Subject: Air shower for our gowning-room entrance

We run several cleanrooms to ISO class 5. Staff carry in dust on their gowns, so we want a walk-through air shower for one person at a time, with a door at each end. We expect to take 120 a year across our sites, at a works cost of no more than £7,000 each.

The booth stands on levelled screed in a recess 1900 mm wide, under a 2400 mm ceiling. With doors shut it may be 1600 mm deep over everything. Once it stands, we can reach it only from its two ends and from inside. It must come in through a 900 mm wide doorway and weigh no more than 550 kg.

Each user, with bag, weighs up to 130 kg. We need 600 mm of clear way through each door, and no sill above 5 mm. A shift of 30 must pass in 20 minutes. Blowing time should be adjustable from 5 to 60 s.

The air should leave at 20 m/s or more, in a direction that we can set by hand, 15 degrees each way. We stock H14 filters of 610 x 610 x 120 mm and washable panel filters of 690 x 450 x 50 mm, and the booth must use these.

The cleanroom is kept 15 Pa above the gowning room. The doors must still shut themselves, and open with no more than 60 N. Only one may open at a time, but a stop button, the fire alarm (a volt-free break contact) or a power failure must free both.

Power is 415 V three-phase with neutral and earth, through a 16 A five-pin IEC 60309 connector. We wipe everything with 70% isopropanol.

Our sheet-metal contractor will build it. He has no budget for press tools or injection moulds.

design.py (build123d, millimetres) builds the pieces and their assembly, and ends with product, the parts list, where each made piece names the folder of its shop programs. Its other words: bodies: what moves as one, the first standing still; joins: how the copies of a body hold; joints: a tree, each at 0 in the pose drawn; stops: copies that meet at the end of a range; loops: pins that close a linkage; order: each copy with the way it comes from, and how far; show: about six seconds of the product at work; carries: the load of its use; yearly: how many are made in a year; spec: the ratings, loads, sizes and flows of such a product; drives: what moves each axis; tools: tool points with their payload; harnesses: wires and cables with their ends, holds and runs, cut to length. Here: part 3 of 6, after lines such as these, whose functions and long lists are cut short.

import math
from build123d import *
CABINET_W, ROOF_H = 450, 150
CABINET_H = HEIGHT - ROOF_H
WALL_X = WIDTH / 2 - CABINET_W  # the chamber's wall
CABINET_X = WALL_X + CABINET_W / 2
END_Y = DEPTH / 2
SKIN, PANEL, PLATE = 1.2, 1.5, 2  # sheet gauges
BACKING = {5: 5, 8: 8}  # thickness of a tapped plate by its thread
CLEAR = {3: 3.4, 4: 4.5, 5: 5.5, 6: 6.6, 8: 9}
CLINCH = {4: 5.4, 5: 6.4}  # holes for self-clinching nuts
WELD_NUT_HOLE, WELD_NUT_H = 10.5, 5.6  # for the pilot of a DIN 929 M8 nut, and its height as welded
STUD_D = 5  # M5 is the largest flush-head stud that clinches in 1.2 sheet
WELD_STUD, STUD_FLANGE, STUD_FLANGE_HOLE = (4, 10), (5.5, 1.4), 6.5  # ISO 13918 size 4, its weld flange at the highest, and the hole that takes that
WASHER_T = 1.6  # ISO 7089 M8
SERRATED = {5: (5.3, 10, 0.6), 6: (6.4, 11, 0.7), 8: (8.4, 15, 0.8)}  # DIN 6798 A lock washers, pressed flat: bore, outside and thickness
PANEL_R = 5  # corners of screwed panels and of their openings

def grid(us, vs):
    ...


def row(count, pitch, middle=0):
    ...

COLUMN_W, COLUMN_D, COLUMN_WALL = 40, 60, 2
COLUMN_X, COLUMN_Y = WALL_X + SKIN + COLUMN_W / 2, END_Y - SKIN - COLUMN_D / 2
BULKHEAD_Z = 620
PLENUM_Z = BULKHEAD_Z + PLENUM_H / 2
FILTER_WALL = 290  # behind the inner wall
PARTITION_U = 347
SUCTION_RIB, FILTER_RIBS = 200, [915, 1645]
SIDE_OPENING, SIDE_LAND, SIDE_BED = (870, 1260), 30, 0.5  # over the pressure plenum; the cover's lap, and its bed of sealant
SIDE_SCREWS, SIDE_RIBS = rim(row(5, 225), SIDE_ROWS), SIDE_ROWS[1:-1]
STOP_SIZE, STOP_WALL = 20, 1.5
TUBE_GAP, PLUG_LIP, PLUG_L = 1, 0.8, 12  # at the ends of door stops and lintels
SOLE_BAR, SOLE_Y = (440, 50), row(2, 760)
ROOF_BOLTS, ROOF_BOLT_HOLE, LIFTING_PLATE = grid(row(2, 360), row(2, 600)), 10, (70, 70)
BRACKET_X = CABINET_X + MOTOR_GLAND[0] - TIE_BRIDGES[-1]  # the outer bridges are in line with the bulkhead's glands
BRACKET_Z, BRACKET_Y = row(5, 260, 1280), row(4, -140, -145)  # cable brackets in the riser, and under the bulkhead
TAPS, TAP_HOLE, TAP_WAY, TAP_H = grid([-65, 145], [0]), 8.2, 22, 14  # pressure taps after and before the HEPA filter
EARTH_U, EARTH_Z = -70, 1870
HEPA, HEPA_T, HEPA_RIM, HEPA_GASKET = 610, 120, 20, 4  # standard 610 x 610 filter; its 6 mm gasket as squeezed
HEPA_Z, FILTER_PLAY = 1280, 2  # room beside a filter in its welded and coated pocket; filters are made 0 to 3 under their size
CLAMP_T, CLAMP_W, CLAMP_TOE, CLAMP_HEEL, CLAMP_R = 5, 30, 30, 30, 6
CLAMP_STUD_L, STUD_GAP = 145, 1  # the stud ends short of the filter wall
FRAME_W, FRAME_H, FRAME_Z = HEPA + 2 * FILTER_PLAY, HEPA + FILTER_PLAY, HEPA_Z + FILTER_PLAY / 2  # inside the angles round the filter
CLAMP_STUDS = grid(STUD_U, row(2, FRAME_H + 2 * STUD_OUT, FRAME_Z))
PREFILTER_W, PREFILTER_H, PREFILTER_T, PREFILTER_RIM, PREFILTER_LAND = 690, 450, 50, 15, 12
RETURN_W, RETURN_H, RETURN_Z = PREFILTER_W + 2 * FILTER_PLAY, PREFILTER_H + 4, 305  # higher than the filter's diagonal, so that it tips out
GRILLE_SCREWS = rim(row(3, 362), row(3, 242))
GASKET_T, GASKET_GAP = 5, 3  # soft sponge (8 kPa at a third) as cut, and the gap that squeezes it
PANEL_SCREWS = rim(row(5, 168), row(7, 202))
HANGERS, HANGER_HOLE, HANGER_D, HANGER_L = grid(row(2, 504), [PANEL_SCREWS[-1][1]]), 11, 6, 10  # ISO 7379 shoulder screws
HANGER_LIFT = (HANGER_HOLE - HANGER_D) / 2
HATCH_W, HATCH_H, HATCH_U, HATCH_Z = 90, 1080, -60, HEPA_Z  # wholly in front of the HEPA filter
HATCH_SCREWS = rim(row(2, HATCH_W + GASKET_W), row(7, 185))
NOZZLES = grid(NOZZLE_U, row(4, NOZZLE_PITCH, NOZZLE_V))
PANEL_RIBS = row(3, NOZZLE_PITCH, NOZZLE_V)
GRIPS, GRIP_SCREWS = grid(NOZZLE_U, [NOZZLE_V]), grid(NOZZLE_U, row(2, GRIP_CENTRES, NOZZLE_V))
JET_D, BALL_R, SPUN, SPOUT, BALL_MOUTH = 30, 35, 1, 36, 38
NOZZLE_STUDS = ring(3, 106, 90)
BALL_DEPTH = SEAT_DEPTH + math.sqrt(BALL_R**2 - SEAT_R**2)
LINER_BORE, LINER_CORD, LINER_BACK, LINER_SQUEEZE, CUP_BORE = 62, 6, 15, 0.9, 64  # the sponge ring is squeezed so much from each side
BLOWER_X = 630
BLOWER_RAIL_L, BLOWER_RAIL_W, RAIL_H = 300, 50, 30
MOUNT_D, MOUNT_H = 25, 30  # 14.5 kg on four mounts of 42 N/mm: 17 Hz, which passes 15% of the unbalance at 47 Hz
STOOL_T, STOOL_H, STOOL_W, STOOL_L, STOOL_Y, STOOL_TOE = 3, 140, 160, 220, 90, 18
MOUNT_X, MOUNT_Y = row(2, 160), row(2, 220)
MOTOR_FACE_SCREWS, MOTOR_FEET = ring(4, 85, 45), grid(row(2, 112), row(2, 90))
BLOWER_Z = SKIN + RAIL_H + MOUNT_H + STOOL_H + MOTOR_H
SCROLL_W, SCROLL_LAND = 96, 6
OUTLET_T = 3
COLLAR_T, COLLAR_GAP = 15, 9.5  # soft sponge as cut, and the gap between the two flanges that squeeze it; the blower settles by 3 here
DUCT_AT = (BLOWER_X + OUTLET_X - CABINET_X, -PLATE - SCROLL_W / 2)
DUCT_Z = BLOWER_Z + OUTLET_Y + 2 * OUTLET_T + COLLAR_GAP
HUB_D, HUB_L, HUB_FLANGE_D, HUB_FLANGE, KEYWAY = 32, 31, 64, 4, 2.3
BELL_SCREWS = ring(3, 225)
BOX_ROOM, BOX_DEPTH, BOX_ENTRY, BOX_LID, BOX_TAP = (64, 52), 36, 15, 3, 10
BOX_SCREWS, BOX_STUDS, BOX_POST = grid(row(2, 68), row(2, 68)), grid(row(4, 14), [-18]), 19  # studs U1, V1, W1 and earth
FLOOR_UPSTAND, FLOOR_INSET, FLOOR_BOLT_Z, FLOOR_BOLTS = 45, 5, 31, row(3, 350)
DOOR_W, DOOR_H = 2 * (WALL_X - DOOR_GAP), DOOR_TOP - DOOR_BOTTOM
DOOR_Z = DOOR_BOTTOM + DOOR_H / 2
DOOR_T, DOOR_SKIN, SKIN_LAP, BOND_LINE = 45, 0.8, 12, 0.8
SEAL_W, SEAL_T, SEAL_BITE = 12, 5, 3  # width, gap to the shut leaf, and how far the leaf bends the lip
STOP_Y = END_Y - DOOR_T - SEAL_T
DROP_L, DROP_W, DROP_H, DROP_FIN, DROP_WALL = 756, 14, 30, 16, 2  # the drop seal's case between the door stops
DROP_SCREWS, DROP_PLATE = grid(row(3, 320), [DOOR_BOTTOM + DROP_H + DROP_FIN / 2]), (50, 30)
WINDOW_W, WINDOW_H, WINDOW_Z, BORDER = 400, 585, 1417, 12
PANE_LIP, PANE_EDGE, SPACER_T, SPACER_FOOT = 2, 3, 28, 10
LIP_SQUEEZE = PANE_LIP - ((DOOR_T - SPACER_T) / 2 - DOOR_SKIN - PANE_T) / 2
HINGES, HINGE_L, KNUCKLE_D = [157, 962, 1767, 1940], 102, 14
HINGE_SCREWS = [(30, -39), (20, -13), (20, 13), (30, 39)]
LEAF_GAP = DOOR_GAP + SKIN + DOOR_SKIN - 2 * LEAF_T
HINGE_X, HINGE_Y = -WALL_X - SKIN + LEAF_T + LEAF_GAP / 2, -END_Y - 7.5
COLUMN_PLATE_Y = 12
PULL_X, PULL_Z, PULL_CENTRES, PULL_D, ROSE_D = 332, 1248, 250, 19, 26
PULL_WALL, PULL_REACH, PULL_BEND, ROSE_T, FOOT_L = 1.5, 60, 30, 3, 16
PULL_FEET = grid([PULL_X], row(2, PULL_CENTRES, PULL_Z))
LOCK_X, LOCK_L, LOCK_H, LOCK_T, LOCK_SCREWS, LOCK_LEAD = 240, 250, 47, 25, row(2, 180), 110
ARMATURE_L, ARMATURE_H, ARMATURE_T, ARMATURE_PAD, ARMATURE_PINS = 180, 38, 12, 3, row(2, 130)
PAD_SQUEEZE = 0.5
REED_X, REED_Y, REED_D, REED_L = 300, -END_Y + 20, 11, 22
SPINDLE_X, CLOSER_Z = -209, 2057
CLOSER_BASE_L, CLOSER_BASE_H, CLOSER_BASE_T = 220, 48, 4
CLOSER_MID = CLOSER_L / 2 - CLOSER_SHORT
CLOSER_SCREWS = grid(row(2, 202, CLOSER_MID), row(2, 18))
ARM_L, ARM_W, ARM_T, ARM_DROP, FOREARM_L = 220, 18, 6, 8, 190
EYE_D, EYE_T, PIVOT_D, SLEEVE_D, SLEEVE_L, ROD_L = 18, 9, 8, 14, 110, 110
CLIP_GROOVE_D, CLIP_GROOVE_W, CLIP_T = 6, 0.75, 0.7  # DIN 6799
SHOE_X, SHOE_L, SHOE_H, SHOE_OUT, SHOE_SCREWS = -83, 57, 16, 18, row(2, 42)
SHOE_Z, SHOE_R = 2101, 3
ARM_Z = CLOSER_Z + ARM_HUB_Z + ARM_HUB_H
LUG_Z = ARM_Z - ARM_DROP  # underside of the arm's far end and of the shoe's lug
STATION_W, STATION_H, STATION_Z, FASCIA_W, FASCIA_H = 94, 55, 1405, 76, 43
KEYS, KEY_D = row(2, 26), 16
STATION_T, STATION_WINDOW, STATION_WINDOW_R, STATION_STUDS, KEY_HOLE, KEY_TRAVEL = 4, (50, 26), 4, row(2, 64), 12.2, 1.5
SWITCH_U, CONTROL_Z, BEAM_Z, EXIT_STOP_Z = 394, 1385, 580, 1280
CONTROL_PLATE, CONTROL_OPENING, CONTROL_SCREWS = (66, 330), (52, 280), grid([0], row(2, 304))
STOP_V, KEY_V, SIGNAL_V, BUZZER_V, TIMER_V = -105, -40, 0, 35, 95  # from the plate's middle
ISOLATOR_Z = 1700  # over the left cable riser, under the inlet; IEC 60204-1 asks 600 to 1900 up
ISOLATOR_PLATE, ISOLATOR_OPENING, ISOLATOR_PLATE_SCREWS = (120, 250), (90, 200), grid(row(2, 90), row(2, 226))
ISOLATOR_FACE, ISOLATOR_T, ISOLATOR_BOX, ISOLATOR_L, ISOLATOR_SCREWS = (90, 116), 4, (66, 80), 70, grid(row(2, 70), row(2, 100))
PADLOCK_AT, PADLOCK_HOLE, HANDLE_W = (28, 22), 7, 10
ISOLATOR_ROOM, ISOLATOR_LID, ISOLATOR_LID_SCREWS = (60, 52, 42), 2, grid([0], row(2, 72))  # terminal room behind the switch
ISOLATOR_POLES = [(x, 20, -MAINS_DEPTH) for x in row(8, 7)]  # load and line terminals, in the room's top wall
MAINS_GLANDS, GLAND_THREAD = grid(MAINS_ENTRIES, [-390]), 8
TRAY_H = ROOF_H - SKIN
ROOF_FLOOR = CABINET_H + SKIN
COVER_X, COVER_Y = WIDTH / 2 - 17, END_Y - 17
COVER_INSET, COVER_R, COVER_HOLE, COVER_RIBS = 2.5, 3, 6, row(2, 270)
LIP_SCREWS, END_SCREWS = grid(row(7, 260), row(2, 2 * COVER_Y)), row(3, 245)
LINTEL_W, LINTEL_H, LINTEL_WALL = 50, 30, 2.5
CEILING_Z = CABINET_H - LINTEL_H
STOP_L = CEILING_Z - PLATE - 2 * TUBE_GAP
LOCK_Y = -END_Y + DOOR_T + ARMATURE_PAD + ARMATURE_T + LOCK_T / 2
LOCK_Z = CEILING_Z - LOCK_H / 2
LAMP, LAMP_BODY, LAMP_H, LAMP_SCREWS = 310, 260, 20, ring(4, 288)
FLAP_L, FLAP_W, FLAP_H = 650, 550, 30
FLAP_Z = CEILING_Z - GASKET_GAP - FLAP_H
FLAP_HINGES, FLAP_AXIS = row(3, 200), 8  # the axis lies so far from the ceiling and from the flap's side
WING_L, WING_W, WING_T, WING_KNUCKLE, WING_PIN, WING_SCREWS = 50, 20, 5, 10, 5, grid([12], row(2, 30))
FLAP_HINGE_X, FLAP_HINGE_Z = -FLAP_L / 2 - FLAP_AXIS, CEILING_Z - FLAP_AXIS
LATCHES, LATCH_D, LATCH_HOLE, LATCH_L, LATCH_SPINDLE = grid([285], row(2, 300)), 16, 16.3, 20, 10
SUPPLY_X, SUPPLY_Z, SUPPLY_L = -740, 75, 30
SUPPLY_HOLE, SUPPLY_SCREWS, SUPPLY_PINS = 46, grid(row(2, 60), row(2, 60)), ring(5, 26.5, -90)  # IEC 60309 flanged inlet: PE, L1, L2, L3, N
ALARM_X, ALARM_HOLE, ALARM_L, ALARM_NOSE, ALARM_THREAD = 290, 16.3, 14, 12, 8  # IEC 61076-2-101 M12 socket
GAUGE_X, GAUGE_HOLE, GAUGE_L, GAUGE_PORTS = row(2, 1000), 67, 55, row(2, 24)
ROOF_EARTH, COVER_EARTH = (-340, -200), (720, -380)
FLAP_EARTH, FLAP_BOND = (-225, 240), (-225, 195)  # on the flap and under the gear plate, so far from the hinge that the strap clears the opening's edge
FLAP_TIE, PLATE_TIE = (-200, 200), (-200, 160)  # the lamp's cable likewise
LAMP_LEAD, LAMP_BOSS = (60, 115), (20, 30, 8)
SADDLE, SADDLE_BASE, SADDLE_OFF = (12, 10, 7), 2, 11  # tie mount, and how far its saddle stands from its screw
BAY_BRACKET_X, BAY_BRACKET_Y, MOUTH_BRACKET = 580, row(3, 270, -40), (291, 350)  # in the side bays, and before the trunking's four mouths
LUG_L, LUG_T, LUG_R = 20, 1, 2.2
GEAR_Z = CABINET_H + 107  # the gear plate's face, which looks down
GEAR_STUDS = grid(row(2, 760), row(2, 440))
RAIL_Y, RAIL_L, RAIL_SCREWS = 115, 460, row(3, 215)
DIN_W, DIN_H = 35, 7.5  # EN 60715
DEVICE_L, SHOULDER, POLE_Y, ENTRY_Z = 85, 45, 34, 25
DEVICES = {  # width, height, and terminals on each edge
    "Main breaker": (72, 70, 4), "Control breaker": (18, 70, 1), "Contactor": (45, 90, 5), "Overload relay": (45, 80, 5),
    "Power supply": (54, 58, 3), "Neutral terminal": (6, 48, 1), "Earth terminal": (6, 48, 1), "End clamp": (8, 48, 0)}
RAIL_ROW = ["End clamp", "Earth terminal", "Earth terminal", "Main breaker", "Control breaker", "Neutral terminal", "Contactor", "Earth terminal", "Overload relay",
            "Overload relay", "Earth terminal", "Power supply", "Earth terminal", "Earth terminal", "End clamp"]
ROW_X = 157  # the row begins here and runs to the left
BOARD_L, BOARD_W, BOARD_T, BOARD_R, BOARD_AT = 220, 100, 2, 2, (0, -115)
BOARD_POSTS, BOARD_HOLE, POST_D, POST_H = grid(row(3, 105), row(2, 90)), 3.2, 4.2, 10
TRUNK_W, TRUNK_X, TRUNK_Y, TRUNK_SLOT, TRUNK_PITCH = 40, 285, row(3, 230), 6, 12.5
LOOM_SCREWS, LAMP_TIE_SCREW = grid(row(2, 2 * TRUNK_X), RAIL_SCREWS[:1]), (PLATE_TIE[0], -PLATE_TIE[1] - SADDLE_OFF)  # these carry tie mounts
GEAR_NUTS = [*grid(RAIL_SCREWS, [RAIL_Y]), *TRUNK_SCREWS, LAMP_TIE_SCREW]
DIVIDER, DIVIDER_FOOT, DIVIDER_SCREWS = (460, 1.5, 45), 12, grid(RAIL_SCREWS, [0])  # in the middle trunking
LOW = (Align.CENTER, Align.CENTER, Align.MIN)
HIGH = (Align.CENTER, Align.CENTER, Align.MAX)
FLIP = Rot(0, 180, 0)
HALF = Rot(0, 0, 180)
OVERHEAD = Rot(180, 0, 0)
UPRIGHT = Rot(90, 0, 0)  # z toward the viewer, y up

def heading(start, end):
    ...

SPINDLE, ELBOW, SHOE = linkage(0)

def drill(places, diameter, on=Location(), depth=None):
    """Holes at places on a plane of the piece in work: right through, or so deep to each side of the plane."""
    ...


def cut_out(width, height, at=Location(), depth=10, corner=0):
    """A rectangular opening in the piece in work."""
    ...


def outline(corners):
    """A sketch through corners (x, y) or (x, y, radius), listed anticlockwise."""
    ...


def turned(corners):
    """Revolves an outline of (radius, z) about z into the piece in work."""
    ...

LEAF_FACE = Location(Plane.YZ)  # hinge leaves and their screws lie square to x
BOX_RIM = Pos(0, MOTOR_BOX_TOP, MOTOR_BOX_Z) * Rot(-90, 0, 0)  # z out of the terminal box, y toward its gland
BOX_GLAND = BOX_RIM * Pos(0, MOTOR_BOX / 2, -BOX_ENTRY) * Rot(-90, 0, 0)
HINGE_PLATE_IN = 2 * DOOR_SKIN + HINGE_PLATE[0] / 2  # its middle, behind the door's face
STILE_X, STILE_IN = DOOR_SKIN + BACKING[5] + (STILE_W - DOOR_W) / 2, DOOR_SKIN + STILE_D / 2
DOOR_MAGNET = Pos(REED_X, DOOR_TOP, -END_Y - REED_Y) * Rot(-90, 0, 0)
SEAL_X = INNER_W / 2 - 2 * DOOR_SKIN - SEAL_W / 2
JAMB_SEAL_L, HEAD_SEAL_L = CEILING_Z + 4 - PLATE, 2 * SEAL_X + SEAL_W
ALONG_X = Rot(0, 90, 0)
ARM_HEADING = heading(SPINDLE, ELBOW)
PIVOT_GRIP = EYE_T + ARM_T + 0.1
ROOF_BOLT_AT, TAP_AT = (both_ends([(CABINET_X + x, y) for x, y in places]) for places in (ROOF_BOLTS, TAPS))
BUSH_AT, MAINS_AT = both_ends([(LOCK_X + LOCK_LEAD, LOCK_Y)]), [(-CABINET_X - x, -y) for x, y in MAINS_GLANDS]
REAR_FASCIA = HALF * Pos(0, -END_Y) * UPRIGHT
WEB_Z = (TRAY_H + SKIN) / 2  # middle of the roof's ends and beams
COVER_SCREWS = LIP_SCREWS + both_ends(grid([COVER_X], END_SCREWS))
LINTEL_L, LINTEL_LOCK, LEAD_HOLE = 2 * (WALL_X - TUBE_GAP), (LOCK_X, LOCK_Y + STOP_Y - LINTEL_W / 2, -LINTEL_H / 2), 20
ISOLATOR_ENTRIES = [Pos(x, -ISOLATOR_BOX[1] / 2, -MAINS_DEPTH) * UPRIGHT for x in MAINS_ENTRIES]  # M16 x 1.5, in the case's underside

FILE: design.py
def make_isolator_body():
    """Four-pole rotary switch in a sealed flush case; a padlock holds its handle to the lug when it is off"""
    reach, height = PADLOCK_AT
    with BuildPart() as body:
        Box(*ISOLATOR_BOX, ISOLATOR_L - ISOLATOR_LID, align=HIGH)
        with Locations((0, GLAND_THREAD - ISOLATOR_BOX[1] / 2, -ISOLATOR_L)):
            Box(*ISOLATOR_ROOM, align=(Align.CENTER, Align.MIN, Align.MIN), mode=Mode.SUBTRACT)
        for pole in ISOLATOR_POLES:
            drill([(0, 0)], 4.5, Pos(pole) * UPRIGHT, 0.5)
        drill(ISOLATOR_LID_SCREWS, 3, Pos(0, 0, ISOLATOR_LID - ISOLATOR_L), BOX_TAP)
        with BuildSketch():
            RectangleRounded(*ISOLATOR_FACE, PANEL_R)
        extrude(amount=ISOLATOR_T)
        Cylinder(11, 9, align=LOW)
        with Locations((-reach, -HANDLE_W / 2)):
            Box(12, 3, height + PADLOCK_HOLE, align=(Align.CENTER, Align.MAX, Align.MIN))
        drill([(-reach, height)], PADLOCK_HOLE, UPRIGHT)
        drill([(0, 0)], 8.1, depth=15)
        for entry in ISOLATOR_ENTRIES:
            drill([(0, 0)], 16, entry, GLAND_THREAD + 2)
        drill(ISOLATOR_SCREWS, CLEAR[4])
    return body.part


def make_isolator_lid():
    """Shuts the isolator's terminal room"""
    with BuildPart() as lid:
        Box(*ISOLATOR_BOX, ISOLATOR_LID, align=HIGH)
        chamfer(lid.edges().group_by(Axis.Z)[-1], 1)
        drill(ISOLATOR_LID_SCREWS, CLEAR[3])
    return lid.part


def make_isolator_knob():
    """Its handle, switched on"""
    with BuildPart() as knob:
        turned([(0, -14.9), (4, -14.9), (4, 9.1), (22, 9.1), (22, 15, 2), (0, 15)])
        with BuildSketch(Plane.XY.offset(15)), Locations((0, 9)):
            SlotOverall(56, HANDLE_W, rotation=90)
        extrude(amount=14)
        drill([PADLOCK_AT], PADLOCK_HOLE, LEAF_FACE)
    return knob.part


def make_power_inlet():
    """Five-pin flanged inlet, where the building's cable ends; each pin has a screw terminal behind"""
    with BuildPart() as inlet:
        with BuildSketch():
            RectangleRounded(75, 75, 6)
        extrude(amount=5)
        turned([(0, -SUPPLY_L), (22, -SUPPLY_L), (22, 0), (28, 0), (28, 42), (25, 42), (25, 5), (0, 5)])
        with Locations(*SUPPLY_PINS):
            Cylinder(2.5, 36, align=LOW)
        drill(SUPPLY_PINS, 4.5, Pos(0, 0, -SUPPLY_L), 0.5)
        drill(SUPPLY_SCREWS, CLEAR[5])
    return inlet.part


def make_alarm_socket():
    """Takes the line from the fire alarm's volt-free break contact"""
    with BuildPart() as socket:
        turned([(0, -ALARM_L), (8, -ALARM_L), (8, ALARM_NOSE), (0, ALARM_NOSE)])
        extrude(hexagon(19), 4)
        drill([(0, 0, ALARM_NOSE)], 12, depth=ALARM_THREAD + 2)
    return socket.part


def make_alarm_plug():
    """Delivered with a link between its screw terminals, in whose place the installer wires the fire alarm"""
    with BuildPart() as plug:
        turned([(0, -ALARM_THREAD), (6, -ALARM_THREAD), (6, 0), (10, 0), (10, 34, 2), (7.5, 34), (7.5, 46, 2), (3, 46), (3, 36), (0, 36)])
    return plug.part


def make_filter_gauge():
    """Shows the pressure drop across one HEPA filter: dial, pointer, a bead over the window, and two hose nipples behind, HIGH above LOW"""
    barrel = GAUGE_HOLE / 2 - 0.2
    with BuildPart() as gauge:
        turned([(0, 10 - GAUGE_L), (barrel, 10 - GAUGE_L, 3), (barrel, 0), (37, 0), (37, 11, 2), (33, 11), (32.6, 10), (33, 10), (33, 8), (32, 8), (32, 4), (0, 4)])
        with Locations(*[(0, y, -GAUGE_L) for y in GAUGE_PORTS]):
            Cylinder(2, 10, align=LOW)
        with Locations((0, -14, 4)):
            with PolarLocations(35, 11, 50, 80, endpoint=True):
                Box(5, 0.8, 0.6, mode=Mode.SUBTRACT)
            Cylinder(3, 2, align=LOW)
            Box(31, 1.2, 1, rotation=(0, 0, 130), align=(Align.MIN, Align.CENTER, Align.MIN))
    return gauge.part


def make_pressure_tap():
    """Bulkhead nipple for a 4 mm hose"""
    with BuildPart() as tap:
        turned([(0, -10), (4, -10), (4, 0), (2, 0), (2, TAP_H - 3), (1.5, TAP_H), (0, TAP_H)])
        extrude(hexagon(FLATS[8]), 4)
        Hole(1)
    return tap.part


def make_lamp_body():
    """Recessed LED panel; its lead leaves a boss on its back"""
    with BuildPart() as lamp:
        Box(LAMP, LAMP, 3, align=LOW)
        Box(LAMP_BODY, LAMP_BODY, LAMP_H, align=HIGH)
        with Locations((*LAMP_LEAD, -LAMP_H)):
            Box(*LAMP_BOSS, align=HIGH)
        cut_out(LAMP_BODY - 10, LAMP_BODY - 10, Pos(0, 0, 3), 3)
        drill(LAMP_SCREWS, CLEAR[5])
    return lamp.part


def make_lamp_diffuser():
    """Its opal face"""
    with BuildPart() as diffuser:
        Box(LAMP_BODY - 10, LAMP_BODY - 10, 3, align=LOW)
    return diffuser.part


def make_din_rail():
    """EN 60715 top-hat rail"""
    half = [(13.5, 0), (13.5, DIN_H - 1), (DIN_W / 2, DIN_H - 1), (DIN_W / 2, DIN_H), (12.5, DIN_H), (12.5, 1)]
    with BuildPart() as rail:
        extrude(Plane.YZ * outline(half + [(-y, z) for y, z in reversed(half)]), RAIL_L / 2, both=True)
        drill(grid(RAIL_SCREWS, [0]), CLEAR[4])
    return rail.part


def make_rail_device(name):
    """Snaps over the rail's lips; each terminal has its wire entry in an edge and its screw on the shoulder above"""
    (width, height, poles), lip = DEVICES[name], DIN_W / 2
    half = [(lip, 0), (lip, -1), (lip - 0.6, -1), (lip, -4), (lip + 1.5, -4), (lip + 1.5, 0), (DEVICE_L / 2, 0), (DEVICE_L / 2, SHOULDER), (22.5, SHOULDER), (22.5, height)]
    with BuildPart() as device:
        extrude(Plane.YZ * outline(half + [(-y, z) for y, z in reversed(half)]), width / 2, both=True)
        if poles:
            drill(grid(row(poles, width / poles), row(2, 2 * POLE_Y)), 4.5, Pos(0, 0, SHOULDER), 3)
            for y in row(2, DEVICE_L):
                drill(grid(row(poles, width / poles), [ENTRY_Z]), 3.5, Pos(0, y) * UPRIGHT, 0.5)
    return device.part


def make_breaker(name):
    """With its toggle, switched on"""
    width, height, _ = DEVICES[name]
    with BuildPart() as breaker:
        add(make_rail_device(name))
        cut_out(width - 4, 20, Pos(0, 0, height), 2)
        with Locations((0, 4, height)):
            Box(width - 6, 5, 16, rotation=(-35, 0, 0))
    return breaker.part

def make_contactor():
    """With the window that shows its armature"""
    _, height, _ = DEVICES["Contactor"]
    with BuildPart() as contactor:
        add(make_rail_device("Contactor"))
        cut_out(30, 14, Pos(0, 0, height), 4)
        with Locations((0, 0, height)):
            Box(12, 8, 4, align=HIGH)
    return contactor.part


def make_overload_relay():
    """With its current dial, set to 1.3 A, and its reset button"""
    _, height, _ = DEVICES["Overload relay"]
    with BuildPart() as relay:
        add(make_rail_device("Overload relay"))
        for x, radius in ((-9, 8), (12, 4)):
            with Locations((x, 0, height)):
                Cylinder(radius, 3, align=LOW)
        cut_out(1.2, 10, Pos(-9, 0, height + 3), 1.5)
    return relay.part


def make_power_supply():
    """With its cooling slots"""
    _, height, _ = DEVICES["Power supply"]
    with BuildPart() as supply:
        add(make_rail_device("Power supply"))
        for x in row(8, 6):
            cut_out(2.5, 30, Pos(x, 0, height), 2)
    return supply.part


def make_trunking(length, height, branches=()):
    """Slotted wiring duct, grooved for its lid; one wall is broken out where a branch joins"""
    side = TRUNK_W / 2
    half = [(side, 0), (side, height - 5), (side - 0.6, height - 3), (side, height - 3), (side, height), (side - 2, height), (side - 2, 2)]
    slots = row(2 * int(length / 2 / TRUNK_PITCH) - 1, TRUNK_PITCH)
    with BuildPart() as duct:
        extrude(Plane.YZ * outline(half + [(-y, z) for y, z in reversed(half)]), length / 2, both=True)
        with Locations(*[(x, 0, 6) for x in slots]):
            Box(TRUNK_SLOT, TRUNK_W, height, align=LOW, mode=Mode.SUBTRACT)
        for x in branches:
            cut_out(TRUNK_W, 5, Pos(x, side, height), height - 5)
        drill(grid(RAIL_SCREWS, [0]), CLEAR[4])
    return duct.part


def make_trunking_lid(length, height):
    """Snaps on the duct's fingers"""
    side = TRUNK_W / 2
    half = [(side, height), (side, height - 3), (side - 0.6, height - 3), (side, height - 5), (side + 1.2, height - 5), (side + 1.2, height + 1.2)]
    with BuildPart() as lid:
        extrude(Plane.YZ * outline(half + [(-y, z) for y, z in reversed(half)]), length / 2, both=True)
    return lid.part


def make_trunking_divider():
    """T section that parts mains from 24 V in the middle trunking; notched for the trunking's screws"""
    length, wall, height = DIVIDER
    with BuildPart() as divider:
        Box(*DIVIDER, align=LOW)
        for screw in DIVIDER_SCREWS:
            cut_out(22, DIVIDER_FOOT, Pos(screw), height)
        Box(length, DIVIDER_FOOT, wall, align=LOW)
        drill(DIVIDER_SCREWS, CLEAR[4])
    return divider.part


def make_wire_retainer():
    """Clips on two facing fingers of a trunking, and keeps the wires up while the lid is off"""
    finger = TRUNK_PITCH - TRUNK_SLOT
    with BuildPart() as retainer:
        Box(finger + 5, TRUNK_W - 1.5, 2, align=HIGH)
        for y in row(2, TRUNK_W):
            cut_out(finger, 4, Pos(0, y))
    return retainer.part


def make_tie_mount():
    """Screw-on saddle with a tunnel for a cable tie"""
    width, length, height = SADDLE
    with BuildPart() as mount:
        with BuildSketch(), Locations((0, SADDLE_OFF / 2)):
            RectangleRounded(width, length + SADDLE_OFF, 2)
        extrude(amount=SADDLE_BASE)
        with Locations((0, SADDLE_OFF)):
            Box(*SADDLE, align=LOW)
        with Locations((0, SADDLE_OFF, height / 2)):
            Box(width, length - 4, height - 2 * SADDLE_BASE, mode=Mode.SUBTRACT)
        drill([(0, 0)], CLEAR[4])
    return mount.part


def make_grommet(hole, bore):
    """For a hole in 1.2 sheet that lies on z = 0"""
    neck, lip = hole / 2, hole / 2 + 2.5
    with BuildPart() as grommet:
        turned([(bore / 2, -2), (lip, -2), (lip, 0), (neck, 0), (neck, SKIN), (lip, SKIN), (lip, SKIN + 2), (bore / 2, SKIN + 2)])
    return grommet.part


LUG_MOUTH = Pos(0, LUG_L, LUG_R + 0.3) * UPRIGHT


def make_ring_lug():
    with BuildPart() as lug:
        with BuildSketch():
            Circle(STUD_D)
            Rectangle(5, LUG_L, align=(Align.CENTER, Align.MIN))
            Circle(STUD_D / 2 + 0.15, mode=Mode.SUBTRACT)
        extrude(amount=LUG_T)
        with Locations(LUG_MOUTH):
            Cylinder(LUG_R, 8, align=LOW)
    return lug.part


def make_gland(thread, flats, height, cable):
    """With its insert closed on the cable"""
    with BuildPart() as gland:
        extrude(hexagon(flats), 3.5)
        turned([(0, -GLAND_THREAD), (thread / 2, -GLAND_THREAD), (thread / 2, 5.5), (flats / 2 + 1, 5.5), (flats / 2 + 1, height, 4), (0, height)])
        Hole(cable / 2)
    return gland.part


# ---- Standard parts

FLATS = {4: 7, 5: 8, 6: 10, 8: 13, 12: 18, 16: 24, 22: 27}
BUTTON_HEAD = {3: (5.7, 1.65, 2), 4: (7.6, 2.2, 2.5), 5: (9.5, 2.75, 3), 6: (10.5, 3.3, 4), 8: (14, 4.4, 5)}


def hexagon(flats):
    with BuildSketch(mode=Mode.PRIVATE) as section:
        RegularPolygon(flats / 2, 6, major_radius=False)
    return section.sketch


def make_button_screw(thread, length):
    head, height, key = BUTTON_HEAD[thread]
    with BuildPart() as screw:
        with BuildSketch(Plane.XZ):
            with BuildLine():
                edge = Polyline((0.65 * key, height), (0, height), (0, -length), (thread / 2, -length), (thread / 2, 0), (head / 2, 0), (head / 2, 0.15 * height))
                RadiusArc(edge @ 0, edge @ 1, 0.6 * head)
            make_face()
        revolve(axis=Axis.Z)
        extrude(Pos(0, 0, height) * hexagon(key), -0.6 * height, mode=Mode.SUBTRACT)
    return screw.part


def make_countersunk_screw(thread, length):
    head = 1.12 * thread
    with BuildPart() as screw:
        turned([(0, -length), (thread / 2, -length), (thread / 2, thread / 2 - head), (head, 0), (0, 0)])
        extrude(hexagon(BUTTON_HEAD[thread][2]), -0.4 * thread, mode=Mode.SUBTRACT)
    return screw.part


def make_cap_screw(thread, length):
    with BuildPart() as screw:
        Cylinder(0.85 * thread, thread, align=LOW)
        Cylinder(thread / 2, length, align=HIGH)
        extrude(Pos(0, 0, thread) * hexagon(0.8 * thread), -thread / 2, mode=Mode.SUBTRACT)
    return screw.part


def make_shoulder_screw():
    """ISO 7379 with an M5 thread; its shoulder stands on z = 0."""
    with BuildPart() as screw:
        turned([(0, -9.5), (2.5, -9.5), (2.5, 0), (HANGER_D / 2, 0), (HANGER_D / 2, HANGER_L), (5, HANGER_L), (5, HANGER_L + 4.5, 1), (0, HANGER_L + 4.5)])
        extrude(Pos(0, 0, HANGER_L + 4.5) * hexagon(3), -2.5, mode=Mode.SUBTRACT)
    return screw.part


def make_hex_bolt(thread, length):
    with BuildPart() as bolt:
        extrude(hexagon(FLATS[thread]), 0.66 * thread)
        Cylinder(thread / 2, length, align=HIGH)
    return bolt.part


def make_nut(thread, height):
    with BuildPart() as nut:
        extrude(hexagon(FLATS[thread]), height)
        Hole(thread / 2)
    return nut.part


def make_weld_nut():
    with BuildPart() as nut:
        extrude(hexagon(14), WELD_NUT_H)
        Cylinder(WELD_NUT_HOLE / 2 - 0.1, 0.9, align=HIGH)
        Hole(4)
    return nut.part


def make_clinch_nut(thread):
    with BuildPart() as nut:
        Cylinder({4: 7.9, 5: 8.7}[thread] / 2, 2, align=LOW)
        Cylinder(CLINCH[thread] / 2, 0.9, align=HIGH)
        Hole(thread / 2)
    return nut.part


def make_tube(bore, outside, length):
    """Washer or spacer."""
    with BuildPart() as tube:
        Cylinder(outside / 2, length, align=LOW)
        Hole(bore / 2)
    return tube.part


def make_pin(diameter, length):
    """Pin or stud."""
    with BuildPart() as pin:
        Cylinder(diameter / 2, length, align=LOW)
    return pin.part


def make_weld_stud():
    with BuildPart() as stud:
        for diameter, length in (WELD_STUD, STUD_FLANGE):
            Cylinder(diameter / 2, length, align=LOW)
    return stud.part


def make_rod(thread, length):
    with BuildPart() as rod:
        Cylinder(thread / 2, length, align=HIGH)
    return rod.part


def make_o_ring(bore, cord):
    with BuildPart() as seal:
        Torus((bore + cord) / 2, cord / 2)
    return seal.part


def make_e_clip():
    with BuildPart() as clip:
        with BuildSketch():
            Circle(6)
            Circle(CLIP_GROOVE_D / 2, mode=Mode.SUBTRACT)
            Rectangle(6, 5.2, align=(Align.MIN, Align.CENTER), mode=Mode.SUBTRACT)
        extrude(amount=CLIP_T)
    return clip.part


# ---- Places, for the right cabinet and the entry door

SIDES = [Location(), HALF]


def up(distance):
    return Pos(0, 0, distance)


def behind(distance):
    """So far behind a face, and looking the other way."""
    return up(-distance) * FLIP


def at(frame, points, then=Location()):
    return [frame * Pos(*point) * then for point in points]


def each(frames, then):
    return [frame * then for frame in frames]


def locked(thread):
    """On top of a lock washer."""
    return up(SERRATED[thread][2])


def twice(*places):
    """The same again in the left cabinet, or at the exit."""
    return [side * place for side in SIDES for place in places]


def on_rail(name):
    pitches = [DEVICES[device][0] + 1 for device in RAIL_ROW]
    return [GEAR * Pos(ROW_X - sum(pitches[:k]) - pitches[k] / 2, RAIL_Y, DIN_H) for k, device in enumerate(RAIL_ROW) if device == name]


def tray_corners(floor, width, height, gauge):
    """By the tray's inside."""
    corners = grid(row(2, width - 2 * gauge), row(2, height - 2 * gauge))
    return [floor * Pos(u, v, -gauge) * Rot(0, 0, angle) for (u, v), angle in zip(corners, (180, 270, 90, 0))]


def leaf_screws(side):
    return [knuckle * Pos(side * LEAF_GAP / 2, y, z) * Rot(0, -90 * side, 0) for knuckle in KNUCKLES for y, z in HINGE_SCREWS]


CABINET = Pos(CABINET_X, 0)
BULKHEAD, DECK = CABINET * up(BULKHEAD_Z), CABINET * up(CABINET_H)
WALL = Location(Plane((WALL_X, 0, 0), x_dir=(0, -1, 0), z_dir=(-1, 0, 0)))
OPENING, RETURN = WALL * Pos(0, HEPA_Z), WALL * Pos(0, RETURN_Z)
SIDE = WALL * Pos(0, PLENUM_Z) * behind(CABINET_W - SKIN)
SIDE_COVER = SIDE * up(SIDE_BED)
SEAT = OPENING * up(-FILTER_WALL)
FRAME = WALL * Pos(0, FRAME_Z, -FILTER_WALL)
CLAMPS = [WALL * Pos(u, v, -FILTER_WALL) * Rot(0, 0, 180 * (v < HEPA_Z)) for u, v in CLAMP_STUDS]
PREFILTER = RETURN * Pos(0, (PREFILTER_H - RETURN_H) / 2, -PREFILTER_T)
TRAY_LEDGE = RETURN * up(-PREFILTER_T - GASKET_GAP)
DOOR_STOPS = [Pos(WALL_X - STOP_SIZE / 2, y, PLATE + TUBE_GAP) for y in row(2, 2 * STOP_Y - STOP_SIZE)]
PARTITION = Pos(WALL_X + (FILTER_WALL + SKIN) / 2, -PARTITION_U) * UPRIGHT
HATCH = PARTITION * Pos(HATCH_U, HATCH_Z) * FLIP
AS_CUT = up((GASKET_GAP - GASKET_T) / 2)  # sponge is drawn unsqueezed, into both faces that press it
JETS = at(OPENING, NOZZLES, up(GASKET_GAP + PANEL))
STOOL = Pos(BLOWER_X, STOOL_Y, SKIN + RAIL_H + MOUNT_H)
BLOWER = Pos(BLOWER_X, 0, BLOWER_Z) * UPRIGHT
INLET = BLOWER * up(PLATE + SCROLL_W + SKIN)
OUTLET = CABINET * Pos(*DUCT_AT, DUCT_Z)
BULKHEAD_BRACKETS = at(up(BULKHEAD_Z - SKIN), grid([BRACKET_X], BRACKET_Y), OVERHEAD)
RISER_BRACKETS = [Pos(BRACKET_X, -PARTITION_U - SKIN, z) * UPRIGHT for z in BRACKET_Z]

FACE = Pos(0, -END_Y) * UPRIGHT
INNER_FACE = FACE * behind(DOOR_T)
WINDOW = FACE * Pos(0, WINDOW_Z, -DOOR_T / 2)
RAILS = [Rot(0, 0, angle) * Pos(0, -WINDOW_H / 2) for angle in (0, 180)]
STILES = [Rot(0, 0, angle) * Pos(0, -WINDOW_W / 2) for angle in (90, 270)]
LEDGES = [WINDOW * up(SPACER_T / 2 - LIP_SQUEEZE), WINDOW * behind(SPACER_T / 2 - LIP_SQUEEZE)]
KNUCKLES = [Pos(HINGE_X, HINGE_Y, height) for height in HINGES]
SEAL = Pos(0, -STOP_Y, PLATE) * UPRIGHT
LOCK = Pos(LOCK_X, LOCK_Y, LOCK_Z)
ARMATURE = FACE * Pos(LOCK_X, LOCK_Z) * behind(DOOR_T + ARMATURE_PAD + ARMATURE_T)
CLOSER = Pos(SPINDLE) * up(CLOSER_Z)
ARM = Pos(SPINDLE) * up(ARM_Z) * Rot(0, 0, ARM_HEADING)
PIVOTS = [Pos(ELBOW) * up(LUG_Z), Pos(SHOE) * up(LUG_Z)]
FOREARM = PIVOTS[0] * up((ARM_T + PIVOT_GRIP) / 2) * Rot(0, 0, heading(ELBOW, SHOE))

ROOF = up(CABINET_H)
COVER = ROOF * up(TRAY_H)
ROOF_BEAM = ROOF * WALL * Pos(0, WEB_Z) * FLIP
STATION = FACE * Pos(CABINET_X, STATION_Z, STATION_T)
CONTROLS = WALL * Pos(SWITCH_U, CONTROL_Z, PLATE)
STOP_BUTTON, CHAMBER_KEY, CHAMBER_SIGNAL, BUZZER, TIMER = at(CONTROLS, grid([0], [STOP_V, KEY_V, SIGNAL_V, BUZZER_V, TIMER_V]))
EXIT_STOP = FACE * Pos(CABINET_X, EXIT_STOP_Z)  # on the left cabinet only
ISOLATOR = HALF * FACE * Pos(CABINET_X, ISOLATOR_Z, PLATE)
LINTEL = Pos(0, LINTEL_W / 2 - STOP_Y, CABINET_H - LINTEL_H / 2)
SUPPLY = ROOF * REAR_FASCIA * Pos(-SUPPLY_X, SUPPLY_Z)
ALARM = ROOF * REAR_FASCIA * Pos(-ALARM_X, SUPPLY_Z)
GAUGES = at(ROOF * REAR_FASCIA, grid(GAUGE_X, [SUPPLY_Z]))
GEAR = up(GEAR_Z) * OVERHEAD
BOARD = GEAR * Pos(*BOARD_AT, POST_H - PANEL)
LEDGE_STUDS = at(up(GEAR_Z), [(x, y) for x, y in GEAR_STUDS if x > 0])
CROSS_TRUNKS, SIDE_TRUNKS = at(GEAR, grid([0], TRUNK_Y)), twice(GEAR * Pos(TRUNK_X, 0) * Rot(0, 0, 90))
FLAP = up(FLAP_Z)
FLAP_PINS = [Pos(FLAP_HINGE_X, y, FLAP_HINGE_Z) for y in FLAP_HINGES]
CEILING_WINGS, FLAP_WINGS = each(FLAP_PINS, FLIP), each(FLAP_PINS, ALONG_X * OVERHEAD)
CEILING_FIXINGS, FLAP_FIXINGS = ([place for wing in wings for place in at(wing, WING_SCREWS, up(-FLAP_AXIS))] for wings in (CEILING_WINGS, FLAP_WINGS))
LAMP_AT = FLAP * FLIP
BONDS = [*twice(PARTITION * Pos(EARTH_U, EARTH_Z, SKIN) * Rot(0, 0, -90)), COVER * Pos(*COVER_EARTH) * FLIP, Pos(*COVER_EARTH, ROOF_FLOOR),
         FLAP * Pos(*FLAP_EARTH, PANEL) * HALF, Pos(*FLAP_BOND) * GEAR, Pos(*ROOF_EARTH, ROOF_FLOOR) * HALF]
BAY_BRACKETS = [at(up(ROOF_FLOOR), grid([x], BAY_BRACKET_Y), side) for x, side in zip(row(2, -2 * BAY_BRACKET_X), SIDES)]
MOUTH_BRACKETS = at(up(ROOF_FLOOR), grid(MOUTH_BRACKET[:1], row(2, 2 * MOUTH_BRACKET[1])), HALF)
TIE_MOUNTS = [*at(GEAR, LOOM_SCREWS[::-1], up(2)), GEAR * Pos(*LAMP_TIE_SCREW), FLAP * Pos(*FLAP_TIE, PANEL) * Pos(0, SADDLE_OFF) * HALF]
EARTH_WASHERS = each(BONDS, up(LUG_T))  # the sheet is masked bare under each lug, and the made joint is lacquered

PLACES = {
    # Cabinet shells
    "Base pan": twice(CABINET),
    "Latch column": twice(Pos(COLUMN_X, -COLUMN_Y)),
    "Hinge column": twice(Pos(COLUMN_X, COLUMN_Y)),
    "Column plate": twice(*[Pos(WALL_X + SKIN + COLUMN_WALL, COLUMN_Y + COLUMN_PLATE_Y, height) * LEAF_FACE for height in HINGES]),
    "Bulkhead": twice(BULKHEAD),
    "Top deck": [DECK],
    "Isolator deck": [HALF * DECK],
    "Latch panel": [Pos(CABINET_X, -END_Y)],
    "Exit panel": [HALF * Pos(CABINET_X, -END_Y)],
    "Hinge panel": twice(Pos(CABINET_X, END_Y) * HALF),
    "Side panel": twice(WALL * up(SKIN - CABINET_W)),
    "Side nut": twice(*at(SIDE, SIDE_SCREWS, behind(SKIN))),
    "Side sealant": twice(SIDE),
    "Side cover": twice(SIDE_COVER),
    "Side rib": twice(*at(SIDE_COVER, grid([0], SIDE_RIBS), FLIP)),
    "Side screw": twice(*at(SIDE_COVER, SIDE_SCREWS, up(SKIN))),
    "Switch wall": [WALL],
    "Inner wall": [HALF * WALL],
    "Filter wall": twice(WALL * Pos(0, PLENUM_Z, -FILTER_WALL) * FLIP),
    "Partition": twice(PARTITION * Pos(0, PLENUM_Z)),
    "Wall rib": twice(WALL * Pos(0, SUCTION_RIB, 2 * SKIN - CABINET_W), *at(WALL, grid([0], FILTER_RIBS), behind(FILTER_WALL + PANEL))),
    "Filter shelf": twice(FRAME * Pos(0, -FRAME_H / 2)),
    "Filter head": twice(FRAME * HALF * Pos(0, -FRAME_H / 2)),
    "Filter guide": twice(*[FRAME * Rot(0, 0, angle) * Pos(0, -FRAME_W / 2) for angle in (90, 270)]),
    "Prefilter tray": twice(TRAY_LEDGE * up(-SKIN)),
    "Blower rail": twice(*at(STOOL, grid([0], MOUNT_Y), up(-MOUNT_H - RAIL_H))),
    "Outlet duct": twice(OUTLET),
    "Outlet flange": twice(OUTLET * up(-OUTLET_T), OUTLET * up(-2 * OUTLET_T - COLLAR_GAP)),
    "Outlet collar": twice(OUTLET * up(-OUTLET_T - (COLLAR_GAP + COLLAR_T) / 2)),
    "Door stop": twice(*DOOR_STOPS),
    "Jamb cap": twice(*each(DOOR_STOPS, FLIP), *each(DOOR_STOPS, up(STOP_L))),
    "Cable bracket": [place for side, bay in zip(SIDES, BAY_BRACKETS) for place in [side * own for own in BULKHEAD_BRACKETS + RISER_BRACKETS + MOUTH_BRACKETS] + bay],
    "Wall nut": twice(*at(OPENING, PANEL_SCREWS, behind(SKIN)), *at(OPENING * Pos(0, HANGER_LIFT), HANGERS, behind(SKIN)), *at(RETURN, GRILLE_SCREWS, behind(SKIN))),
    "Floor weld nut": twice(*at(WALL, grid(FLOOR_BOLTS, [FLOOR_BOLT_Z]), behind(SKIN))),
    "Lifting plate": twice(*at(DECK, ROOF_BOLTS, behind(SKIN))),
    "Sole bar": twice(*at(CABINET, grid([0], SOLE_Y), up(SKIN))),
    "Clean side sealant": twice(BULKHEAD),
    "Plenum sealant": twice(BULKHEAD),
    "Base sealant": twice(CABINET),
    "Bulkhead sealant": twice(BULKHEAD * OVERHEAD),
    "Tray sealant": twice(*tray_corners(TRAY_LEDGE, RETURN_W, RETURN_H, SKIN)),
    "Rail weld nut": twice(*at(STOOL, grid(MOUNT_X, MOUNT_Y), behind(MOUNT_H + PLATE))),
    "Floor": [Location()],
    "Floor washer": twice(*at(WALL, grid(FLOOR_BOLTS, [FLOOR_BOLT_Z]), up(PLATE))),
    "Floor bolt": twice(*at(WALL, grid(FLOOR_BOLTS, [FLOOR_BOLT_Z]), up(PLATE + WASHER_T))),
    "Floor sealant": twice(WALL * Pos(0, FLOOR_UPSTAND)),
    # Filters and inner panels
    "HEPA frame": twice(SEAT * up(HEPA_GASKET)),
    "HEPA filter medium": twice(SEAT * up(HEPA_GASKET + 10)),
    "HEPA gasket": twice(SEAT),
    "Filter weld nut": twice(*each(CLAMPS, up(PLATE))),
    "Filter stud": twice(*each(CLAMPS, up(CLAMP_STUD_L + STUD_GAP))),
    "Stud lock nut": twice(*each(CLAMPS, up(PLATE + WELD_NUT_H))),
    "Filter clamp": twice(*each(CLAMPS, up(HEPA_GASKET + HEPA_T))),
    "Clamp washer": twice(*each(CLAMPS, up(HEPA_GASKET + HEPA_T + CLAMP_T))),
    "Clamp nut": twice(*each(CLAMPS, up(HEPA_GASKET + HEPA_T + CLAMP_T + WASHER_T))),
    "Prefilter frame": twice(PREFILTER),
    "Prefilter medium": twice(PREFILTER * up(5)),
    "Prefilter gasket": twice(TRAY_LEDGE * AS_CUT),
    "Return grille": twice(RETURN),
    "Grille screw": twice(*at(RETURN, GRILLE_SCREWS, up(PANEL))),
    "Hatch": twice(HATCH * up(GASKET_GAP)),
    "Hatch gasket": twice(HATCH * AS_CUT),
    "Hatch spacer": twice(*at(HATCH, HATCH_SCREWS)),
    "Hatch nut": twice(*at(HATCH, HATCH_SCREWS, behind(SKIN))),
    "Hatch screw": twice(*at(HATCH, HATCH_SCREWS, up(GASKET_GAP + PANEL))),
    "Nozzle panel": twice(OPENING * up(GASKET_GAP)),
    "Panel rib": twice(*at(OPENING, grid([0], PANEL_RIBS), behind(-GASKET_GAP))),
    "Panel gasket": twice(OPENING * AS_CUT),
    "Panel spacer": twice(*at(OPENING, PANEL_SCREWS)),
    "Panel screw": twice(*at(OPENING, PANEL_SCREWS, up(GASKET_GAP + PANEL))),
    "Panel hanger": twice(*at(OPENING * Pos(0, HANGER_LIFT), HANGERS, up(0.9 - SKIN))),
    "Panel grip": twice(*at(OPENING, GRIPS, up(GASKET_GAP + PANEL))),
    "Grip screw": twice(*at(OPENING, GRIP_SCREWS, behind(-GASKET_GAP))),
    "Nozzle seat": twice(*JETS),
    "Nozzle ball": twice(*each(JETS, up(-BALL_DEPTH))),
    "Nozzle liner": twice(*each(JETS, up(-BALL_DEPTH - LINER_BACK))),
    "Nozzle cup": twice(*each(JETS, up(-PANEL))),
    "Nozzle stud": twice(*[place for jet in JETS for place in at(jet, NOZZLE_STUDS, FLIP)]),
    "Nozzle nut": twice(*[place for jet in JETS for place in at(jet, NOZZLE_STUDS, behind(PANEL + SPUN))]),
    # Blowers
    "Rubber mount": twice(*at(STOOL, grid(MOUNT_X, MOUNT_Y), up(-MOUNT_H))),
    "Mount washer": twice(*at(STOOL, grid(MOUNT_X, MOUNT_Y), up(STOOL_T))),
    "Mount bolt": twice(*at(STOOL, grid(MOUNT_X, MOUNT_Y), up(STOOL_T) * locked(8))),
    "Motor stool": twice(STOOL),
    "Motor case": twice(BLOWER),
    "Motor shaft": twice(BLOWER),
    "Motor gland": twice(BLOWER * BOX_GLAND),
    "Terminal lid": twice(BLOWER * BOX_RIM),
    "Lid screw": twice(*at(BLOWER * BOX_RIM, BOX_SCREWS, up(BOX_LID))),
    "Foot bolt": twice(*at(STOOL * up(STOOL_H), MOTOR_FEET, behind(STOOL_T))),
    "Foot nut": twice(*at(STOOL * up(STOOL_H), MOTOR_FEET, up(8))),
    "Scroll back": twice(BLOWER),
    "Scroll wrap": twice(BLOWER * up(PLATE)),
    "Scroll front": twice(INLET * up(-SKIN)),
    "Scroll washer": twice(*at(BLOWER, MOTOR_FACE_SCREWS, up(PLATE))),
    "Scroll screw": twice(*at(BLOWER, MOTOR_FACE_SCREWS, up(PLATE) * locked(6))),
    "Inlet bell": twice(INLET),
    "Bell nut": twice(*at(INLET, BELL_SCREWS, behind(SKIN))),
    "Inlet guard": twice(INLET * up(SPUN)),
    "Bell washer": twice(*at(INLET, BELL_SCREWS, up(SPUN + PLATE))),
    "Bell screw": twice(*at(INLET, BELL_SCREWS, up(SPUN + PLATE) * locked(5))),
    "Blower wheel": twice(BLOWER),
    "Shaft washer": twice(BLOWER * up(HUB_L)),
    "Shaft lock washer": twice(BLOWER * up(HUB_L + 2)),
    "Shaft screw": twice(BLOWER * up(HUB_L + 2) * locked(5)),
    # Doors
    "Outer skin": twice(FACE),
    "Inner skin": twice(FACE * up(-DOOR_T)),
    "Lap adhesive": twice(FACE * up(-DOOR_T)),
    "Door core": twice(FACE),
    "Hinge stile": twice(Pos(STILE_X, STILE_IN - END_Y, DOOR_Z)),
    "Hinge plate": twice(*[Pos(DOOR_SKIN - DOOR_W / 2, HINGE_PLATE_IN - END_Y, height) * LEAF_FACE for height in HINGES]),
    "Closer plate": twice(FACE * Pos(SPINDLE_X + CLOSER_MID, CLOSER_Z, -DOOR_SKIN - BACKING[5])),
    "Armature plate": twice(FACE * Pos(LOCK_X, LOCK_Z, DOOR_SKIN - DOOR_T)),
    "Window rail": twice(*[WINDOW * place for place in RAILS]),
    "Window stile": twice(*[WINDOW * place for place in STILES]),
    "Rail gasket": twice(*[ledge * place for ledge in LEDGES for place in RAILS]),
    "Stile gasket": twice(*[ledge * place for ledge in LEDGES for place in STILES]),
    "Pane": twice(*each(LEDGES, up(PANE_LIP))),
    "Pull handle": twice(FACE * Pos(PULL_X, PULL_Z, ROSE_T)),
    "Pull foot": twice(*at(FACE, PULL_FEET)),
    "Pull spacer": twice(*at(FACE, PULL_FEET, behind(DOOR_SKIN))),
    "Push plate": twice(FACE * Pos(PULL_X, PULL_Z) * behind(DOOR_T)),
    "Pull bolt": twice(*at(FACE, PULL_FEET, behind(DOOR_T + PANEL))),
    "Frame leaf": twice(*KNUCKLES),
    "Door leaf": twice(*KNUCKLES),
    "Hinge pin": twice(*each(KNUCKLES, up(-HINGE_L / 2))),
    "Frame leaf screw": twice(*leaf_screws(-1)),
    "Door leaf screw": twice(*leaf_screws(1)),
    "Jamb seal": twice(SEAL * Pos(SEAL_X, JAMB_SEAL_L / 2) * Rot(0, 0, 90), HALF * SEAL * Pos(-SEAL_X, JAMB_SEAL_L / 2) * Rot(0, 0, -90)),
    "Head seal": twice(SEAL * Pos(0, JAMB_SEAL_L + SEAL_W / 2) * HALF),
    "Drop seal case": twice(INNER_FACE),
    "Drop seal strip": twice(INNER_FACE),
    "Drop seal plate": twice(*at(INNER_FACE, DROP_SCREWS, behind(DOOR_SKIN))),
    "Drop seal screw": twice(*at(INNER_FACE, DROP_SCREWS, up(DROP_WALL))),
    "Lock magnet": twice(LOCK),
    "Lock screw": twice(*at(LOCK, grid(LOCK_SCREWS, [0]), behind(LOCK_H / 2))),
    "Armature": twice(ARMATURE),
    "Armature pad": twice(ARMATURE * behind(ARMATURE_T - PAD_SQUEEZE)),
    "Armature screw": twice(ARMATURE * up(-0.54)),
    "Door magnet": twice(FACE * DOOR_MAGNET),

    "Reed switch": twice(ROOF * Pos(REED_X, REED_Y) * FLIP),
    # Closers
    "Closer body": twice(CLOSER),
    "Closer pinion": twice(CLOSER),
    "Closer screw": twice(*at(FACE * Pos(SPINDLE_X, CLOSER_Z), CLOSER_SCREWS, up(CLOSER_BASE_T))),
    "Closer arm": twice(ARM),
    "Arm washer": twice(ARM * up(ARM_T)),
    "Arm screw": twice(ARM * up(ARM_T) * locked(5)),
    "Forearm sleeve": twice(FOREARM),
    "Forearm rod": twice(FOREARM * Pos(FOREARM_L, 0) * HALF),
    "Forearm nut": twice(FOREARM * ALONG_X * up(SLEEVE_L)),
    "Pivot pin": twice(*each(PIVOTS, up(PIVOT_GRIP))),
    "Pivot clip": twice(*each(PIVOTS, up(-CLIP_T))),
    "Closer shoe": twice(PIVOTS[1]),
    "Shoe plate": twice(FACE * Pos(SHOE_X, SHOE_Z) * behind(SKIN)),
    "Shoe screw": twice(*at(FACE * Pos(SHOE_X, SHOE_Z), grid(SHOE_SCREWS, [0]), up(ARM_T))),
    # Roof
    "Roof pan": [ROOF],
    "Roof end": twice(ROOF_BEAM * behind(-CABINET_W)),
    "Roof beam": twice(ROOF_BEAM),
    "Lintel": twice(LINTEL),
    "Lintel cap": twice(LINTEL * LEAF_FACE * up(LINTEL_L / 2), LINTEL * LEAF_FACE * behind(LINTEL_L / 2)),
    "Lock plate": twice(Pos(LOCK_X, LOCK_Y, CEILING_Z + LINTEL_WALL)),
    "Ceiling": [up(CEILING_Z)],
    "Ceiling sealant": twice(WALL * Pos(0, CEILING_Z) * HALF),
    "Service flap": [FLAP],
    "Flap sealant": tray_corners(FLAP * up(PANEL), FLAP_L - 2 * PANEL, FLAP_W - 2 * PANEL, PANEL),
    "Flap gasket": [up(CEILING_Z - GASKET_T)],
    "Ceiling wing": CEILING_WINGS,
    "Flap wing": FLAP_WINGS,
    "Ceiling nut": each(CEILING_FIXINGS, behind(SKIN)),
    "Flap nut": each(FLAP_FIXINGS, behind(PANEL)),
    "Ceiling screw": each(CEILING_FIXINGS, up(WING_T)),
    "Flap screw": each(FLAP_FIXINGS, up(WING_T)),
    "Latch body": at(FLAP, LATCHES),
    "Latch cam": at(FLAP, LATCHES),
    "Latch nut": at(FLAP, LATCHES, up(PANEL)),
    "Roof cover": [COVER],
    "Cover rib": at(COVER, grid(COVER_RIBS, [0]), Rot(0, 0, 90) * FLIP),
    "Lip nut": at(COVER, LIP_SCREWS, behind(SKIN)),
    "End nut": twice(*at(COVER, grid([COVER_X], END_SCREWS), behind(SKIN))),
    "Cover screw": at(COVER, COVER_SCREWS, up(SKIN)),
    "Roof washer": at(ROOF, ROOF_BOLT_AT, up(SKIN)),
    "Roof bolt": at(ROOF, ROOF_BOLT_AT, up(SKIN + WASHER_T)),
    # Switches and sensors
    "Station bezel": twice(STATION * up(-STATION_T)),
    "Station fascia": twice(STATION * up(-PANEL)),
    "Station stud": twice(*at(STATION, grid(STATION_STUDS, [0]), behind(PANEL))),
    "Station socket": twice(*at(STATION, grid(STATION_STUDS, [0]), up(-STATION_T))),
    "Key body": twice(STATION * Pos(KEYS[0], 0)),
    "Key cap": twice(STATION * Pos(KEYS[0], 0)),
    "Signal lamp": twice(STATION * Pos(KEYS[1], 0)),
    "Key nut": twice(*at(STATION, grid(KEYS, [0]), behind(PANEL))),
    "Beam sensor": twice(WALL * Pos(0, BEAM_Z)),
    "Sensor nut": twice(WALL * Pos(0, BEAM_Z) * behind(SKIN)),
    "Control plate": [CONTROLS * up(-PLATE)],
    "Control plate nut": at(CONTROLS, CONTROL_SCREWS, behind(PLATE + SKIN)),
    "Control plate screw": at(CONTROLS, CONTROL_SCREWS),
    "Chamber key body": [CHAMBER_KEY],
    "Chamber key cap": [CHAMBER_KEY],
    "Chamber signal lamp": [CHAMBER_SIGNAL],
    "Buzzer": [BUZZER],
    "Chamber key nut": each([CHAMBER_KEY, CHAMBER_SIGNAL, BUZZER], behind(PLATE)),
    "Stop button body": [STOP_BUTTON, HALF * EXIT_STOP],
    "Stop button head": [STOP_BUTTON, HALF * EXIT_STOP],
    "Switch nut": [STOP_BUTTON * behind(PLATE), HALF * EXIT_STOP * behind(SKIN)],
    "Timer": [TIMER],
    "Timer clip": [TIMER * up(-PLATE)],
    "Filter gauge": GAUGES,
    "Gauge window": each(GAUGES, up(8)),
    "Gauge clip": each(GAUGES, behind(SKIN)),
    "Pressure tap": twice(*at(DECK, TAPS)),
    "Tap nut": twice(*at(DECK, TAPS, behind(SKIN))),
    # Electrics
    "Power inlet": [SUPPLY],
    "Inlet nut": at(SUPPLY, SUPPLY_SCREWS, behind(SKIN)),
    "Inlet screw": at(SUPPLY, SUPPLY_SCREWS, up(5)),
    "Fire alarm socket": [ALARM],
    "Fire alarm nut": [ALARM * behind(SKIN)],
    "Fire alarm plug": [ALARM * up(ALARM_NOSE)],
    "Isolator plate": [ISOLATOR * up(-PLATE)],
    "Isolator plate nut": at(ISOLATOR, ISOLATOR_PLATE_SCREWS, behind(PLATE + SKIN)),
    "Isolator plate screw": at(ISOLATOR, ISOLATOR_PLATE_SCREWS),
    "Isolator body": [ISOLATOR],
    "Isolator knob": [ISOLATOR],
    "Isolator lid": [ISOLATOR * behind(ISOLATOR_L)],
    "Isolator lid screw": at(ISOLATOR, ISOLATOR_LID_SCREWS, behind(ISOLATOR_L)),
    "Isolator gland": [ISOLATOR * entry for entry in ISOLATOR_ENTRIES],
    "Isolator nut": at(ISOLATOR, ISOLATOR_SCREWS, behind(PLATE)),
    "Isolator screw": at(ISOLATOR, ISOLATOR_SCREWS, up(ISOLATOR_T)),
    "Mains gland": at(ROOF, MAINS_AT),
    "Mains gland nut": at(ROOF, MAINS_AT, behind(SKIN)),
    "Lamp body": [LAMP_AT],
    "Lamp diffuser": [LAMP_AT],
    "Lamp nut": at(LAMP_AT, LAMP_SCREWS, behind(PANEL)),
    "Lamp screw": at(LAMP_AT, LAMP_SCREWS, up(3)),
    "Gear ledge": twice(Pos(WALL_X, 0, GEAR_Z - PANEL)),
    "Gear plate": [up(GEAR_Z)],
    "Plate stud": twice(*each(LEDGE_STUDS, up(-PANEL))),
    "Plate nut": twice(*each(LEDGE_STUDS, up(PANEL))),
    "DIN rail": [GEAR * Pos(0, RAIL_Y)],
    "Rail nut": at(GEAR, GEAR_NUTS, behind(PANEL)),
